Hand-over note: bypass pruning shears for a garden retailer

The customer sells garden tools through its own stores and wants one-hand bypass pruning shears for roses, shrubs and vines. Buyers are home gardeners who prune for an hour or two at a time, often in wet gloves. This is a low-priced tool and cost matters a great deal, but it must be one that people resharpen, not throw away. Plan on 100,000 a year.

What they need:

- It takes green stems up to 16 mm thick and cuts them in one squeeze, with no more than 300 N from the hand.
- A 300 N squeeze must not bend anything for good, with a stem in the jaws or with the jaws empty.
- The jaws open by themselves after each cut. Closing the empty tool takes no more than 15 N at the handles.
- Fully squeezed, the handles stay at least 12 mm apart, so that fingers are not pinched.
- It locks shut, and one hand can lock and release it. When locked, the cutting edge must be covered, because people put these in a pocket.
- Locked, it goes into the customer's existing belt holster, which has room for 220 mm length, 60 mm width and 25 mm thickness.
- It weighs no more than 270 g.
- The owner can take it apart for sharpening, and set it again afterwards, with one common spanner.

It will see rain, soil and sticky sap. The customer accepts a line on the card that tells owners to wipe and oil it. No particular standard was named.

Construction, materials, processes and suppliers are all open. Please come back with a layout and a clear word on anything that you can't promise before testing.

The designer's answer:

**What the squeeze does to the tool**

The holster allows 220 mm. I aim for 200 mm: about 57 mm of jaw and 143 mm of handle. The middle of the hand then presses about 100 mm behind the pivot, so 300 N makes 30 N·m there. That moment sizes nearly everything.

The jaws must admit 16 mm. With jaws this long, opening them 30° leaves only about 14 mm between the hook's tip and the blade. At 40° the mouth is about 19 mm, so I take 40°. The price is hand span: fully open, the grips measure about 117 mm across at the middle of the hand. Small hands will work with the jaws partly open, but a 16 mm mouth still takes about 34°, or some 108 mm across the grips. Whether they can span that stays open: the customer must say which hand sizes count, and the handles must be reshaped if those can't reach.

When the blade first bites a 16 mm stem, the line between its two contacts passes about 30 mm from the pivot. The leverage is 100/30, or about 3.3, and 300 N becomes roughly 1,000 N. Leverage falls as the blade comes round, and spring and friction take some too. Longer jaws would open wider for less angle, but would cost more leverage.

**Two forged levers**

Each lever is one piece from jaw to handle end. I weigh two other ways.

Levers stamped from 5 mm plate need bows about 10 mm wide to match a forged section 11 mm deep and 6.6 mm in mean width. Spring seats, latch mounting and a rounded handle then become extra pieces.

Die-cast aluminium handles with a steel blade fixed on would be lighter. However, I estimate a peak of 510 MPa in a steel bow. A casting that yields near 150 MPa needs 3.4 times the section modulus, so, at the same depth, a bow about 1.8 times as wide. The spring fills the inside, so the bows grow outward, from 49 to about 61 mm across. That no longer fits the holster. Deeper bows could bring the width back, but the joint between blade and handle would still have to carry the whole 30 N·m, and it adds pieces to a cheap tool.

So both levers are drop-forged, with the parting in the shear plane, 7° of draft and 1.5 mm rounds on the main edges. The spring pegs, catch and latch lug lie on that parting and leave the dies with the rest.

The blade lever is O1 tool steel. It is tempered to 30 HRC throughout for a tough handle, then induction-hardened to 58 HRC from heel to tip. The bevels are rough-ground before hardening, so that the finish grind stays inside the hard skin. The hook lever is 42CrMo4 at 48 HRC: tough enough for a curved hook, and softer than the blade. Stainless would resist rain better, but the price is low and owners can be told to oil the tool.

**Making the edges meet**

Two flat plates would rub all over and hold the edges apart on any high spot. I leave a 2 mm land along each edge and hollow the blade 0.2 mm behind its land. The hook is hollowed 0.2 mm deep to a radius of 11 mm round the pivot. The levers now bear where the edges cross and on a ride behind the pivot, and the bolt between those places pulls the edges together. The blade also leans 0.05° toward the hook from 13 mm ahead of the pivot, which is 0.04 mm at the tip.

The counter-edge is concave, on a radius of 35 mm. The blade is convex, on 28 mm at its heel and 43.5 mm beyond, so the crossing point runs from heel to tip. Behind the hook's land a groove, 0.3 mm deep and open to the hook's back, lets sap out. The blade has a broad 14.5° bevel and a 23° edge bevel 0.9 mm wide.

**A pivot that one spanner can set**

A plain round bolt would turn with the blade and need a second tool to hold it. Mine has a 6 mm square neck in a 6.1 mm square hole in the hook, so it slides but cannot spin. The blade turns on a 7.95 mm journal in an 8 mm bore. The journal is 4.2 mm long in a 4.5 mm plate, so it never bottoms on the hook: the nut alone sets the pressure on the edges. A bought M6 lock nut keeps that setting. Each tool has to be adjusted at assembly, which takes labour, but it absorbs the scatter in plate thickness.

The bolt is cold-headed 23MnB4, thread-rolled, hardened, ground on the journal and nickel-plated.

**Stops**

Closing ends 2° past the latched position, when the blade's heel meets a shoulder on the hook lever. The contact is about 8 mm long and 2 mm high, on an arm of about 7.4 mm. An empty 300 N squeeze therefore puts 30,000/7.4, or about 4 kN, on it and on the bolt. Over 16 mm² that is some 250 MPa. A pad on the hook lever ends the opening. It is small, and meant for the spring's push, not for handles forced apart.

**Spring and latch**

A torsion spring round the bolt would need room between the shearing plates, or outside them, where the bolt already takes 22.6 of the holster's 25 mm. A compression coil between the bows needs none. It sits 28 mm behind the pivot, is 11 mm across in 1.1 mm wire, and has 12 active turns and a free length of 55 mm. Its rate is 80,000 × 1.1⁴/(8 × 9.9³ × 12), or 1.26 N/mm. At the closing stop it is 28 mm long and pushes with 34 N, which is about 10 N at the hand. Wire of 1.25 mm would bring that to about 17 N, over the limit. Fully open, the spring is still compressed by about 8 mm, so it cannot drop out. Pegs 14 and 12 mm long hold its ends as the seats tilt.

A strap at the handle ends would hold with little force, but it needs the other hand. A loop of 1.2 mm stainless spring wire, 41 mm behind the pivot, is within the thumb's reach. The spring pulls it into a notch with 33 × 28/42, or about 22 N. A further squeeze of about 1.5° frees it. Its over-bent eyes pinch the lug, and that friction parks it against a rib. The shoulder of its cold-headed rivet is 0.5 mm longer than lug and eyes, so setting the rivet cannot clamp them.

**Handles**

Dipped handles take whatever shape the liquid leaves, and slid-on tubes can slide off. I mould PVC over the tangs in two shots. The first mould holds the steel by its bow and its bare tail, which keeps it centred. The second shot covers that tail. With a single shot, the place where the mould holds the tail would stay bare under the hand. The end of the tang bends inward by about 26°, which keeps the plastic on. The tangs are mirror images, so one pair of moulds serves both levers.

**Putting it together**

Both tangs are moulded first. The blade lever goes onto the hook lever, then the bolt from the blade's side, then washer and nut. The nut is run down until the edges rub from heel to tip. With the handles open, the spring is compressed and let onto its pegs. Last come latch, rivet and an M2.5 washer, on which the rivet's tail is spun down. Nut and washers are bought standard parts.

**Check against the brief**

- Stem of 16 mm: it enters, with a mouth of about 19 mm. Cutting it within 300 N is to be tested.
- No bending at 300 N: to be tested. I estimate 510 MPa in the blade lever's bow against a yield of about 800, and 940 MPa in the hook's throat against about 1,400. The bolt's square neck is not in these figures: its bending under the 4 kN of an empty squeeze has to be worked out before release.
- Opens by itself: to be tested with sap in the joint. The spring gives only 2 to 3 N at the hand when fully open, the price of an easy close.
- Closing at no more than 15 N: the spring takes 10 N; friction at the nut's setting is to be tested.
- Finger gap of 12 mm: met between the grips in a light squeeze, with about 17 mm, or about 16 mm once the pivot's play is taken up. At 300 N on empty jaws the handles flex. If each tang, with its grip, stood 2.5 mm further in at its end, I estimate that only about 9 mm would be left at their ends. As they stand, about 9 + 5 = 14 mm is left, to be measured at 300 N. Missed ahead of the grips, where the catch and the latch's lug close to about 3 mm, so fingers must stay behind them. That is no protection: a thumb catch beside the pivot must replace loop, lug and catch, and hold the blade where the loop does now. Its layout and cost have to be worked out.
- One-hand lock: to be tested with the thumb catch. The present loop is light, and if swung up too early it butts against the catch.
- Covered edge: met with the loop, to be checked with the thumb catch. When latched, the edge lies about 0.4 mm inside the hook's back at the heel, and more toward the tip. Play in the new catch must not use that up.
- Holster: met, at 200 × 58 × 22.6 mm. The thumb catch must keep within the 25 mm thickness.
- Mass of 270 g: met, at about 240 g.
- One spanner: met, 10 mm across flats.
- Rain and sap: the levers are bare oiled steel and will rust if neglected.
- Low price: not costed. The two forgings and their grinding are where I would look first.

**Open points**

The model that follows still has the wire loop. That holds up its release, as the forging dies depend on its lug and catch. The hand sizes that count and the bending of the bolt's neck must also be settled before release.

design.py (build123d, millimetres) builds the pieces and their assembly, and ends with product, the parts list, where each made piece names the folder of its shop programs. Its other words: bodies: what moves as one, the first standing still; joins: how the copies of a body hold; joints: a tree, each at 0 in the pose drawn; after: joints that move first; holds_by: the pair that keeps a setting, or hand, or load; stops: copies that meet at the end of a range; springs: their two ends; order: each copy with the way it comes from, and how far; show: about six seconds of the product at work; stands: false if it is held, hung or bolted down; set: formed after fitting; yearly: how many are made in a year; spec: the ratings, loads, sizes and flows of such a product.

FILE: design.py
from functools import cache
from math import radians, tan

from build123d import *

# Pieces are drawn with the pivot on z, the jaws toward +x and the shear plane at z = 0.

OPEN, SQUEEZE, LATCH_SWING = 40, 2, 55  # degrees from the latched position

# Forgings
BLADE_STEEL = "tool steel O1"
HOOK_STEEL = "alloy steel 42CrMo4"
DRAFT, EDGE_R = 7, 1.5
HALF = 5.5  # half the depth of a handle, and the hook's thickness
PLATE = 4.5  # the blade's thickness at the pivot
CLEAR = HALF + 1  # height that passes over a forging
RAMP, HEEL_LEAN = 55, 40  # from upright: where a bow falls to its plate, and the chamfer on the blade's heel

# Outlines are corners (x, y, radius). Handles are given for the hook lever; the blade lever's is the mirror image.
BOW_INSIDE = [(-19.6, 11.5, 10), (-26.5, 19.8, 6.5), (-40.2, 9.8, 16)]
TANG_OUTLINE = [(-124.6, 20, 11), (-137, 15.6, 2.9), (-139, 21.2, 2.9), (-125.4, 26, 17)]
BOW_OUTSIDE = [(-44.3, 16.2, 9), (-23.9, 31, 14.5)]
HANDLE = BOW_INSIDE + TANG_OUTLINE + BOW_OUTSIDE

# Shearing faces: they bear only where their edges cross and on a ride behind the pivot, so the bolt presses the edges together
LAND, RELIEF = 2, 0.2  # width that is left along each edge, and depth of the hollows
RIDE_R = 11  # the hook is hollow this far round the pivot
HOLLOW_W, HOLLOW_R = 8, 3  # the blade's hollow: its floor, and the radius on which it runs out
SET_X, SET_ANGLE = 13, 0.05  # from here the blade leans toward the hook, which springs it back
SET = Pos(X=SET_X) * Rot(Y=SET_ANGLE) * Pos(X=-SET_X)

# Blade lever
HEEL = [(-11, 10.6), (-18.8, 5.6)]  # the milled face that ends the squeeze
BLADE = [(-8, -6.5, 8.5), (12.8, -16.3, 29), (45, -16.3, 38), (61, 5.4, 2.4),
         (36.5, 1.3, 60), (11.5, 10.2, 20), (-2.5, 8.2, 20), (-12.3, 11, 2.5), (-18.7, 7, 10)]  # before heel and edge are cut
EDGE_START, EDGE_HEADING = (5.4, -12), -30
EDGE_ARCS = [(28, 30), (43.5, 62)]  # radius, angle
BEVEL, EDGE_ANGLE, EDGE_W = 14.5, 23, 0.9  # the broad bevel, and the narrow one at the edge
FACET_AT, FACET_HEADING, FACET_ANGLE = (24.5, 0.8), 48, 8  # where the spine starts to thin
FACE = [(-24, -3.5), (-6, -19), (70, -30), (70, 20), (-24, 20)]  # the flat on the outside of the plate
HEEL_CHAMFER = [(-19, -8), (-18.5, 5.4), (-9, 11.6), (-9, 14), (-24, 14), (-24, -11)]
LUG = [(-46.8, -13, 1.2), (-44.6, -2, 3.5), (-37.2, -2, 3.5), (-36.4, -15, 1.2)]
LUG_T, LUG_R = 4, 0.6
REST, REST_H, REST_R = [LUG[0], (-44.7, -2.5, 1.2), (-41.5, -13, 1.2)], 4.2, 0.5  # a rib on the back of the lug parks the latch

# Hook lever
HOOK_STOP = [(-4, -6.7), (8.7, -15.1)]  # the milled face that ends the opening
STOP_PAD = [(-2.6, -9, 1), (3.3, -12.9, 1), (5.2, -10, 1), (-0.7, -6, 1)]  # carries that face
HOOK = [(-9.6, 8.7, 13), (7.5, 8.3, 7), (8, -3.9, 4), (35.9, -10.9, 35), (53.6, 7.9, 2.6),
        (58.5, 4.9, 2.6), (43.5, -15, 42), (12.9, -17.5, 24), (-5.4, -5.4, 6), (-19.2, -4.8, 2.5)]  # behind the blade, all but the tip
COUNTER_AT, COUNTER_R, COUNTER_ARC = (24.8, 27.1), 35, (-114, 84)  # the milled counter-edge, which the blade crosses from heel to tip: centre, radius, start and sweep
FLANK = [(-2, -0.6), (0.2, -2.1), (0.5, -4.5), (2.5, -CLEAR), (-2, -CLEAR)]  # (outward, z): the forging falls back under that edge
SAP_ARC, SAP_W, SAP_DEPTH = (-123, 73), 8, 0.3  # the sap groove behind its land is open to the hook's back
BACK_SHOULDER_Y = -6.5  # on the back of the blade lever
CATCH = [(-36.5, 14.5, 1.3), (-40.2, 13, 1.3), (-40.7, 6.35, 0.9), (-42.2, 6.35, 0.8), (-43, 7.3, 1), (-46.3, 5.9, 1.4), (-43.5, 2.6, 2.5), (-37.4, 2.6, 4.5)]
CATCH_T, CATCH_R = 3, 1
STOP_H = 2  # height of the heel's face, its shoulder and the stop pad

# Spring and its pegs
SPRING_X, SEAT_Y, SEAT_D, SEAT_DEPTH = -28.3, 14.5, 10.6, 5.5
SPRING_D, SPRING_WIRE, SPRING_COILS = 11, 1.1, 12
SPRING_FREE = 55
PEG_D, PEG_TIP_D, HOOK_PEG, BLADE_PEG = 8.2, 6.4, 14, 12  # the pegs fill the coil, and bow it clear of the heels as the handles open

# Pivot: M6 x 1 for an ISO 7040 nut on an ISO 7089 washer
HEAD_D, HEAD_TOP_D, HEAD_H, HEAD_RIM = 11.6, 7.4, 2.6, 1.2
BORE, BORE_PLAY, BORE_CHAMFER, UNDER_HEAD_R = 8, 0.05, 0.4, 0.3
SQUARE, SQUARE_R, NECK_PLAY = 6.1, 1.2, 0.1  # the hook's square keys the bolt's neck and lets it slide
NECK = SQUARE - NECK_PLAY
NECK_TOP, NECK_END = 0.3, -5  # the journal stops short of the hook, so the nut sets the pressure on the edges
THREAD, PITCH, BOLT_END, TIP_CHAMFER = 6, 1, -15.5, 0.6
THREAD_END = NECK_END - 1.5 * PITCH
WASHER_D, WASHER_BORE, WASHER_T = 12, 6.4, 1.6
NUT_AF, NUT_HEX, NUT_H, NUT_COLLAR = 10, 5.2, 7, 9.4

# Latch
RIVET_AT, RIVET_D, RIVET_HOLE, RIVET_HEAD_D, RIVET_HEAD_H = (-40.5, -5.8), 3.5, 3.6, 6.3, 2.1
WIRE, EYE_R, EYE_ANGLE, LEG, LATCH_LEAN = 1.2, 2.5, 295, 10, 6
LATCH_BITE = 0.02  # each eye is drawn this far into the lug that it presses on
LOOP_R = (LUG_T + WIRE) / 2 - LATCH_BITE
LATCH_PINCH = 6  # degrees that the loop is bent further than it sits, so that its eyes grip the lug
RIVET_PLAY = 0.5  # the rivet's shoulder is longer than lug and eyes, so that setting it cannot clamp them
RIVET_GRIP = LUG_T + 2 * WIRE + RIVET_PLAY
TAIL_D, PEEN_D, PEEN_H = 2.6, 4, 0.9  # the tail is spun down on an ISO 7089 M2.5 washer, which lies on the shoulder
BURR_D, BURR_BORE, BURR_T = 6, 2.7, 0.5

# Sleeve and grip: moulded over the tang in two shots instead of dipped
SLEEVE_X, SLEEVE_WALL, LIP_R = -48, 1.1, 0.6
SLEEVE_END = -116  # the mould holds the tang by its bare tail, which the grip then covers
GRIP_MOUTH = (-56, 9.4, 19.8, 15.6)  # x, inner y, outer y, depth
GRIP_END = [(-118, 16, 28.5, 16.4), (-121.5, 16.3, 28.8, 16.4), (-125, 16.3, 28.7, 16.4), (-128, 15.4, 28.4, 16.4), (-131, 13.9, 27.8, 16.4), (-134, 12.8, 26.9, 16.3),
            (-136.5, 12.7, 25.7, 15.3), (-138.7, 13.6, 24.1, 13), (-140.4, 15, 22.6, 9.8), (-141.8, 16.6, 21.1, 6.2), (-142.8, 18.1, 19.6, 2)]
GRIP_DRAFT, GRIP_ROUND = 2, 0.45  # corner radius as a share of the width
PIVOT_HEIGHT = max(row[2] for row in GRIP_END)


def slope(angle):
    return tan(radians(angle))


def turned(point, angle):
    return Vector(point).rotate(Axis.Z, angle)


def outline(corners):
    """A face through corners (x, y, radius)."""
    with BuildSketch() as plan:
        with BuildLine():
            FilletPolyline([c[:2] for c in corners], radius=[c[2] for c in corners], close=True)
        make_face()
    return plan.face()


def drafted(face, half, radius):
    """A body drafted both ways from the parting at z = 0, with round edges."""
    with BuildPart() as body:
        extrude(face, half, dir=(0, 0, 1))
        draft(body.faces().sort_by(Axis.Z)[1:-1], Plane.XY, DRAFT)
        fillet(body.faces().sort_by(Axis.Z)[-1].edges(), radius)
        mirror(about=Plane.XY)
    return body.part


def recess(points, z, lean):
    """The room above a floor at z, whose walls lean outward."""
    with BuildPart() as room:
        with BuildSketch(Plane.XY.offset(z)):
            Polygon(*points, align=None)
        extrude(amount=CLEAR - z, dir=(0, 0, 1), taper=-lean)
    return room.part


def peg(length):
    """The spring's seat and peg on the hook lever's side."""
    rim = SEAT_Y + (SEAT_D - PEG_D) / 2 * slope(DRAFT)
    with BuildPart() as post:
        with BuildSketch() as half:
            Polygon((0, SEAT_Y - length), (PEG_TIP_D / 2, SEAT_Y - length + PEG_TIP_D / 2 * slope(DRAFT)), (PEG_D / 2, SEAT_Y),
                    (SEAT_D / 2, rim), (SEAT_D / 2, SEAT_Y + SEAT_DEPTH), (0, SEAT_Y + SEAT_DEPTH), align=None)
            fillet(half.vertices().sort_by(Axis.Y)[1], EDGE_R)
        revolve(axis=Axis.Y)
    return Pos(X=SPRING_X) * post.part


def cutting_edge(inward=0):
    (heel_r, heel_angle), (belly_r, belly_angle) = EDGE_ARCS
    with BuildLine(mode=Mode.PRIVATE) as edge:
        heel = JernArc(turned((0, inward), EDGE_HEADING) + EDGE_START, turned((1, 0), EDGE_HEADING), heel_r - inward, heel_angle)
        JernArc(heel @ 1, heel % 1, belly_r - inward, belly_angle)
    return edge.wire()


def hollow_path():
    """The middle of the blade's hollow, as arcs beside the cutting edge."""
    inward = LAND + (HOLLOW_R**2 - (HOLLOW_R - RELIEF) ** 2) ** 0.5 + HOLLOW_W / 2
    return cutting_edge(inward)


def hook_arc(outward, angles):
    """An arc beside the counter-edge."""
    with BuildLine(mode=Mode.PRIVATE) as arc:
        CenterArc(COUNTER_AT, COUNTER_R + outward, *angles)
    return arc.edge()


def sap_path():
    return hook_arc(LAND + SAP_W / 2, SAP_ARC)


def along_edge(section):
    """A section (inward from the cutting edge, z), swept from heel to tip."""
    across = Plane(EDGE_START, x_dir=turned((0, 1), EDGE_HEADING), z_dir=turned((1, 0), EDGE_HEADING))
    with BuildPart() as swept:
        with BuildSketch(across):
            Polygon(*section, align=None)
        sweep(path=cutting_edge())
    return swept.part


def bevel_height(inward):
    return EDGE_W * slope(EDGE_ANGLE) + (inward - EDGE_W) * slope(BEVEL)


def beside(line, distance):
    """A line's two points, moved to its right."""
    a, b = map(Vector, line)
    return [p + turned((b - a).normalized(), -90) * distance for p in (a, b)]


def hook_joint():
    """Plan of the hook lever's joint face. Its first side is the shoulder that the blade's heel meets."""
    a, b = (turned(p, -SQUEEZE) for p in HEEL)
    return [a * 2 - b, b + (b - a) * 0.3, Vector(-21, -25), Vector(70, -25), Vector(70, 20)]


def blade_joint():
    """Plan of the blade lever's joint face. Its second side is the shoulder that the hook's stop meets."""
    b, a = (turned(p, -OPEN) for p in HOOK_STOP)
    corner = b + (a - b) * ((BACK_SHOULDER_Y - b.Y) / (a.Y - b.Y))
    return [Vector(-21, BACK_SHOULDER_Y), corner, a, Vector(70, -30), Vector(70, 20), Vector(-21, 20)]


@cache
def blade_blank(plate=PLATE):
    """The blade lever before its joint face, heel, bevels and holes."""
    with BuildPart() as blank:
        add(drafted(outline([(x, -y, r) for x, y, r in HANDLE] + BLADE), HALF, EDGE_R))
        add(recess(FACE, plate, RAMP), mode=Mode.SUBTRACT)
        add(recess(HEEL_CHAMFER, STOP_H, HEEL_LEAN), mode=Mode.SUBTRACT)
        add(drafted(outline(LUG), LUG_T / 2, LUG_R))
        add(split(drafted(outline(REST), REST_H, REST_R), Plane.XY, Keep.BOTTOM, mode=Mode.PRIVATE))
        add(peg(BLADE_PEG), rotation=(180, 0, 0))
    return blank.part


@cache
def hook_blank():
    """The hook lever before its joint face, stop, counter-edge, groove and hole."""
    with BuildPart() as blank:
        add(drafted(outline(HANDLE + HOOK), HALF, EDGE_R))
        add(recess(hook_joint(), STOP_H, RAMP), mode=Mode.SUBTRACT)
        with BuildSketch(Pos(COUNTER_AT) * Rot(Z=COUNTER_ARC[0]) * Pos(X=COUNTER_R) * Rot(X=90)) as flank:
            Polygon(*FLANK, align=None)
            fillet(flank.vertices().sort_by(Axis.Y)[2], EDGE_R)
        revolve(axis=Axis(COUNTER_AT, (0, 0, 1)), revolution_arc=COUNTER_ARC[1], mode=Mode.SUBTRACT)
        add(drafted(outline(CATCH), CATCH_T / 2, CATCH_R))
        add(drafted(outline(STOP_PAD), STOP_H, LUG_R))
        add(peg(HOOK_PEG))
    return blank.part


def make_blade_lever():
    with BuildPart() as lever:
        add(blade_blank())
        # The joint face with the blade's set, then the hollow behind the edge
        with BuildPart(mode=Mode.SUBTRACT):
            with BuildSketch():
                Polygon(*blade_joint(), align=None)
            extrude(amount=-CLEAR)
            split(bisect_by=Plane(SET), keep=Keep.BOTTOM)
        with BuildPart(mode=Mode.SUBTRACT) as hollow:
            with BuildSketch(Plane.XY.offset(RELIEF)):
                SlotArc(hollow_path(), HOLLOW_W + 2 * HOLLOW_R)
            extrude(amount=-CLEAR)
            fillet(hollow.faces().sort_by(Axis.Z)[-1].edges(), HOLLOW_R)
        with BuildSketch():
            Polygon(*HEEL, *beside(HEEL, 3)[::-1], align=None)
        extrude(amount=CLEAR, both=True, mode=Mode.SUBTRACT)
        # Both bevels, then the facet that thins the spine
        add(SET * along_edge([(-8, -8 * slope(EDGE_ANGLE)), (EDGE_W, bevel_height(EDGE_W)), (20, bevel_height(20)), (-8, CLEAR)]), mode=Mode.SUBTRACT)
        with Locations(SET * Pos(*FACET_AT, PLATE) * Rot(Z=FACET_HEADING) * Rot(X=FACET_ANGLE)):
            Box(40, 30, CLEAR, align=(Align.CENTER, Align.CENTER, Align.MIN), mode=Mode.SUBTRACT)
        with Locations((0, 0, PLATE)):
            CounterSinkHole(BORE / 2, BORE / 2 + BORE_CHAMFER, counter_sink_angle=90)
        with Locations(RIVET_AT):
            Hole(RIVET_HOLE / 2)
    return lever.part


def make_hook_lever():
    with BuildPart() as lever:
        add(hook_blank())
        with BuildSketch():
            Polygon(*hook_joint(), align=None)
        extrude(amount=CLEAR, mode=Mode.SUBTRACT)
        with BuildSketch():
            Polygon(*HOOK_STOP, *beside(HOOK_STOP, 3)[::-1], align=None)
        extrude(amount=CLEAR, both=True, mode=Mode.SUBTRACT)
        # The counter-edge, the hollow round the pivot, then the sap groove
        with BuildSketch():
            SlotArc(hook_arc(-SAP_W / 2, COUNTER_ARC), SAP_W)
        extrude(amount=CLEAR, both=True, mode=Mode.SUBTRACT)
        Cylinder(RIDE_R, 2 * RELIEF, mode=Mode.SUBTRACT)
        with BuildSketch():
            SlotArc(sap_path(), SAP_W)
        extrude(amount=SAP_DEPTH, both=True, mode=Mode.SUBTRACT)
        with BuildSketch():
            RectangleRounded(SQUARE, SQUARE, SQUARE_R)
        extrude(amount=-CLEAR, mode=Mode.SUBTRACT)
    return lever.part


@cache
def sleeve_body():
    """The tang with its first layer, as one solid."""
    with BuildPart() as body:
        with BuildSketch(mode=Mode.PRIVATE) as plan:
            add(outline([(*BOW_INSIDE[-1][:2], 2), *TANG_OUTLINE, (*BOW_OUTSIDE[0][:2], 2)]))
            offset(amount=SLEEVE_WALL)
        add(drafted(plan.face(), HALF + SLEEVE_WALL, EDGE_R + SLEEVE_WALL))
        split(bisect_by=Plane.YZ.offset(SLEEVE_X), keep=Keep.BOTTOM)
        split(bisect_by=Plane.YZ.offset(SLEEVE_END))
        fillet(body.faces().sort_by(Axis.X)[-1].edges(), LIP_R)
    return body.part


def make_sleeve():
    with BuildPart() as sleeve:
        add(sleeve_body())
        add(hook_blank(), mode=Mode.SUBTRACT)
    return sleeve.part


@cache
def grip_half():
    """The outside of the grip on one side of its parting."""
    straight = [[a + (b - a) * k / 15 for a, b in zip(GRIP_MOUTH, GRIP_END[0])] for k in range(15)]
    with BuildPart() as half:
        for x, inner, outer, depth in straight + GRIP_END:
            with BuildSketch(Plane.YZ.offset(x)) as section:
                with Locations((inner, 0)):
                    Trapezoid(outer - inner, depth / 2, 90 - GRIP_DRAFT, align=Align.MIN)
                fillet(section.vertices().group_by(Axis.Y)[-1], GRIP_ROUND * (outer - inner))
        loft()
        fillet(half.faces().sort_by(Axis.X)[-1].edges().sort_by(Axis.Z)[1:], LIP_R)
    return half.part


def make_grip():
    with BuildPart() as grip:
        add(grip_half())
        mirror(about=Plane.XY)
        add(sleeve_body(), mode=Mode.SUBTRACT)
        add(hook_blank(), mode=Mode.SUBTRACT)
    return grip.part


def make_pivot_bolt():
    journal, rim, top = (BORE - BORE_PLAY) / 2, PLATE + HEAD_RIM, PLATE + HEAD_H
    with BuildPart() as bolt:
        with BuildSketch(Plane.XZ) as head:
            Polygon((0, NECK_TOP), (journal, NECK_TOP), (journal, PLATE), (HEAD_D / 2, PLATE), (HEAD_D / 2, rim), (HEAD_TOP_D / 2, top), (0, top), align=None)
            fillet(head.vertices().sort_by_distance((HEAD_D / 2, rim, 0))[0], EDGE_R)
            fillet(head.vertices().sort_by_distance((journal, PLATE, 0))[0], UNDER_HEAD_R)
        revolve(axis=Axis.Z)
        with BuildSketch(Plane.XY.offset(NECK_END)):
            RectangleRounded(NECK, NECK, SQUARE_R)
        extrude(amount=NECK_TOP - NECK_END)
        with BuildSketch(Plane.XY.offset(BOLT_END)):
            Circle(THREAD / 2)
        extrude(amount=NECK_END - BOLT_END)
        chamfer(bolt.edges().sort_by(Axis.Z)[0], TIP_CHAMFER)
    return bolt.part


def make_latch():
    """Two eyes about z, and the loop between them toward +y."""
    with BuildPart() as latch:
        with BuildLine() as path:
            ThreePointArc((-EYE_R, LEG, LOOP_R), (-EYE_R, LEG + LOOP_R, 0), (-EYE_R, LEG, -LOOP_R))
            for z in (LOOP_R, -LOOP_R):
                Line((-EYE_R, LEG, z), (-EYE_R, 0, z))
                CenterArc((0, 0, z), EYE_R, 180, EYE_ANGLE)
        with BuildSketch(Plane(path.wire() @ 0, z_dir=path.wire() % 0)):
            Circle(WIRE / 2)
        sweep(path=path.wire())
    return latch.part


def make_spring():
    """The room that the coil takes when the shears are latched."""
    with BuildPart() as spring:
        with BuildSketch():
            Circle(SPRING_D / 2)
            Circle(SPRING_D / 2 - SPRING_WIRE, mode=Mode.SUBTRACT)
        extrude(amount=2 * SEAT_Y)
    return spring.part


def rivet_blank(tail):
    """The shoulder rivet before it is set, with the underside of its head at z = 0."""
    end, rim = -RIVET_GRIP - tail, RIVET_HEAD_D / 2
    with BuildPart() as blank:
        with BuildSketch(Plane.XZ):
            with BuildLine():
                Polyline((0, RIVET_HEAD_H), (0, end), (TAIL_D / 2, end), (TAIL_D / 2, -RIVET_GRIP), (RIVET_D / 2, -RIVET_GRIP), (RIVET_D / 2, 0), (rim, 0))
                TangentArc((0, RIVET_HEAD_H), (rim, 0), tangent=(1, 0))
            make_face()
        revolve(axis=Axis.Z)
    return blank.part


def make_rivet():
    with BuildPart() as rivet:
        add(rivet_blank(BURR_T))
        with BuildSketch(Plane.XY.offset(-RIVET_GRIP - BURR_T)):
            Circle(PEEN_D / 2)
        extrude(amount=-PEEN_H)
        fillet(rivet.edges().sort_by(Axis.Z)[0], 0.7)
    return rivet.part


def washer(outside, bore, thickness):
    with BuildPart() as ring:
        with BuildSketch():
            Circle(outside / 2)
        extrude(amount=thickness)
        Hole(bore / 2)
    return ring.part


def make_washer():
    return washer(WASHER_D, WASHER_BORE, WASHER_T)


def make_rivet_washer():
    return washer(BURR_D, BURR_BORE, BURR_T)


def make_lock_nut():
    with BuildPart() as nut:
        with BuildSketch():
            RegularPolygon(NUT_AF / 2, 6, major_radius=False)
        extrude(amount=NUT_HEX)
        with BuildSketch():
            Circle(NUT_COLLAR / 2)
        extrude(amount=NUT_H)
        fillet(nut.edges().sort_by(Axis.Z)[-1], 0.7)
        Hole(THREAD / 2)
    return nut.part


POSE = Pos(Z=PIVOT_HEIGHT) * Rot(X=90)
FRONT, BACK = [0, -1, 0], [0, 1, 0]
OVER_TANG = {"from": [-1, 0, 0], "travel": 100}  # sleeve and grip are moulded in place, not slid on


def at(x, y, z=0):
    return list((POSE * Pos(x, y, z)).position)


if __name__ == "__main__":
    sleeve, grip = make_sleeve(), make_grip()
    assembly = Compound(children=[
        POSE * make_hook_lever(),  # Hook lever-1
        POSE * make_blade_lever(),  # Blade lever-1
        POSE * sleeve,  # Sleeve-1
        POSE * Rot(X=180) * sleeve,  # Sleeve-2
        POSE * grip,  # Grip-1
        POSE * Rot(X=180) * grip,  # Grip-2
        POSE * make_pivot_bolt(),  # Pivot bolt-1
        POSE * Pos(Z=-HALF) * Rot(X=180) * make_washer(),  # Washer-1
        POSE * Pos(Z=-HALF - WASHER_T) * Rot(X=180) * make_lock_nut(),  # Lock nut-1
        POSE * Pos(SPRING_X, SEAT_Y) * Rot(X=90) * make_spring(),  # Spring-1
        POSE * Pos(*RIVET_AT) * Rot(Z=-LATCH_LEAN) * make_latch(),  # Latch-1
        POSE * Pos(*RIVET_AT, RIVET_GRIP / 2) * make_rivet(),  # Rivet-1
        POSE * Pos(*RIVET_AT, -RIVET_GRIP / 2 - BURR_T) * make_rivet_washer(),  # Rivet washer-1
    ])

product = {
    "name": "Bypass pruning shears",
    "yearly": 100000,

    "pieces": {
        "Hook lever": {"folder": "hook_lever", "material": HOOK_STEEL, "finish": "polished steel"},
        "Blade lever": {"folder": "blade_lever", "material": BLADE_STEEL, "finish": "polished steel"},
        "Sleeve": {"folder": "sleeve", "material": "PVC", "finish": "#12703f plastic"},  # plasticised PVC
        "Grip": {"folder": "grip", "material": "PVC", "finish": "black rubber"},
        "Pivot bolt": {"folder": "pivot_bolt", "material": "bolt steel 23MnB4", "finish": "nickel",
                       "threads": [{"male": True, "d": THREAD, "pitch": PITCH, "from": [0, 0, BOLT_END], "to": [0, 0, THREAD_END]}]},
        "Spring": {"folder": "spring", "material": "spring steel", "finish": "nickel"},
        "Latch": {"folder": "latch", "material": "stainless spring steel 301", "finish": "stainless steel"},
        "Rivet": {"folder": "rivet", "material": "cold-heading steel C10C", "finish": "nickel", "set": True},
        "Washer": {"bought": "ISO7089 M6"},
        "Lock nut": {"bought": "ISO7040 M6"},
        "Rivet washer": {"bought": "ISO7089 M2.5"},
    },

    "bodies": {
        "hook": ["Hook lever-1", "Sleeve-1", "Grip-1", "Pivot bolt-1", "Washer-1", "Lock nut-1"],
        "blade": ["Blade lever-1", "Sleeve-2", "Grip-2", "Rivet-1", "Rivet washer-1"],
        "latch": ["Latch-1"],
    },
    "joins": [
        ["Sleeve-1", "Hook lever-1", "overmould"], ["Grip-1", "Sleeve-1", "overmould"], ["Grip-1", "Hook lever-1", "overmould"],
        ["Sleeve-2", "Blade lever-1", "overmould"], ["Grip-2", "Sleeve-2", "overmould"], ["Grip-2", "Blade lever-1", "overmould"],
        ["Rivet-1", "Rivet washer-1", "stake"],
    ],
    "joints": [
        {"name": "pivot", "type": "hinge", "on": "hook", "moves": "blade", "at": at(0, 0), "axis": FRONT,
         "range": [-SQUEEZE, OPEN], "after": {"latch": LATCH_SWING}},
        # The over-bent loop pinches the lug between its eyes, and that friction parks the latch
        {"name": "latch", "type": "hinge", "on": "blade", "moves": "latch", "at": at(*RIVET_AT), "axis": FRONT,
         "range": [0, LATCH_SWING], "after": {"pivot": -SQUEEZE}, "holds_by": ["Latch-1", "Blade lever-1"]},
    ],
    "stops": [
        {"joint": "pivot", "at": -SQUEEZE, "between": ["Blade lever-1", "Hook lever-1"]},
        {"joint": "pivot", "at": OPEN, "between": ["Blade lever-1", "Hook lever-1"]},
        {"joint": "latch", "at": 0, "between": ["Latch-1", "Hook lever-1"]},
        {"joint": "latch", "at": LATCH_SWING, "between": ["Latch-1", "Blade lever-1"]},
    ],
    "springs": [{"copy": "Spring-1", "from": ["hook", at(SPRING_X, SEAT_Y)], "to": ["blade", at(SPRING_X, -SEAT_Y)]}],
    "order": [
        {"put": ["Hook lever-1"]}, {"put": ["Sleeve-1"], **OVER_TANG}, {"put": ["Grip-1"], **OVER_TANG},
        {"group": "blade", "steps": [{"put": ["Blade lever-1"]}, {"put": ["Sleeve-2"], **OVER_TANG}, {"put": ["Grip-2"], **OVER_TANG}]},
        {"put": ["@blade"], "from": FRONT, "travel": 25},
        {"put": ["Pivot bolt-1"], "from": FRONT, "travel": 25},
        {"put": ["Washer-1"], "from": BACK, "travel": 15},
        {"put": ["Lock nut-1"], "from": BACK, "travel": 15},  # run down until the edges rub from heel to tip
        {"put": ["Spring-1"], "from": FRONT, "travel": 20},  # with the handles open, compressed to pass between the pegs
        {"put": ["Latch-1"], "path": [[0, 0, 2.6], [-5, 0, 0], [-6, 0, -3], [0, -20, 0]]},
        {"put": ["Rivet-1"], "from": FRONT, "travel": 15},
        {"put": ["Rivet washer-1"], "from": BACK, "travel": 10},
    ],
    "show": [
        {"move": {"pivot": -SQUEEZE}, "seconds": 0.4},
        {"move": {"latch": LATCH_SWING}, "seconds": 0.7},
        {"move": {"pivot": OPEN}, "seconds": 1},
        {"move": {"pivot": -SQUEEZE}, "seconds": 1},
        {"move": {"pivot": OPEN}, "seconds": 0.8},
        {"move": {"pivot": -SQUEEZE}, "seconds": 1},
        {"move": {"latch": 0}, "seconds": 0.7},
        {"move": {"pivot": 0}, "seconds": 0.4},
    ],
    "stands": False,  # held in the hand
    "spec": {
        "size": [200, None, 58], "grams": 240,
        "loads": [{"joint": "pivot", "newtons": 300}],
    },
}
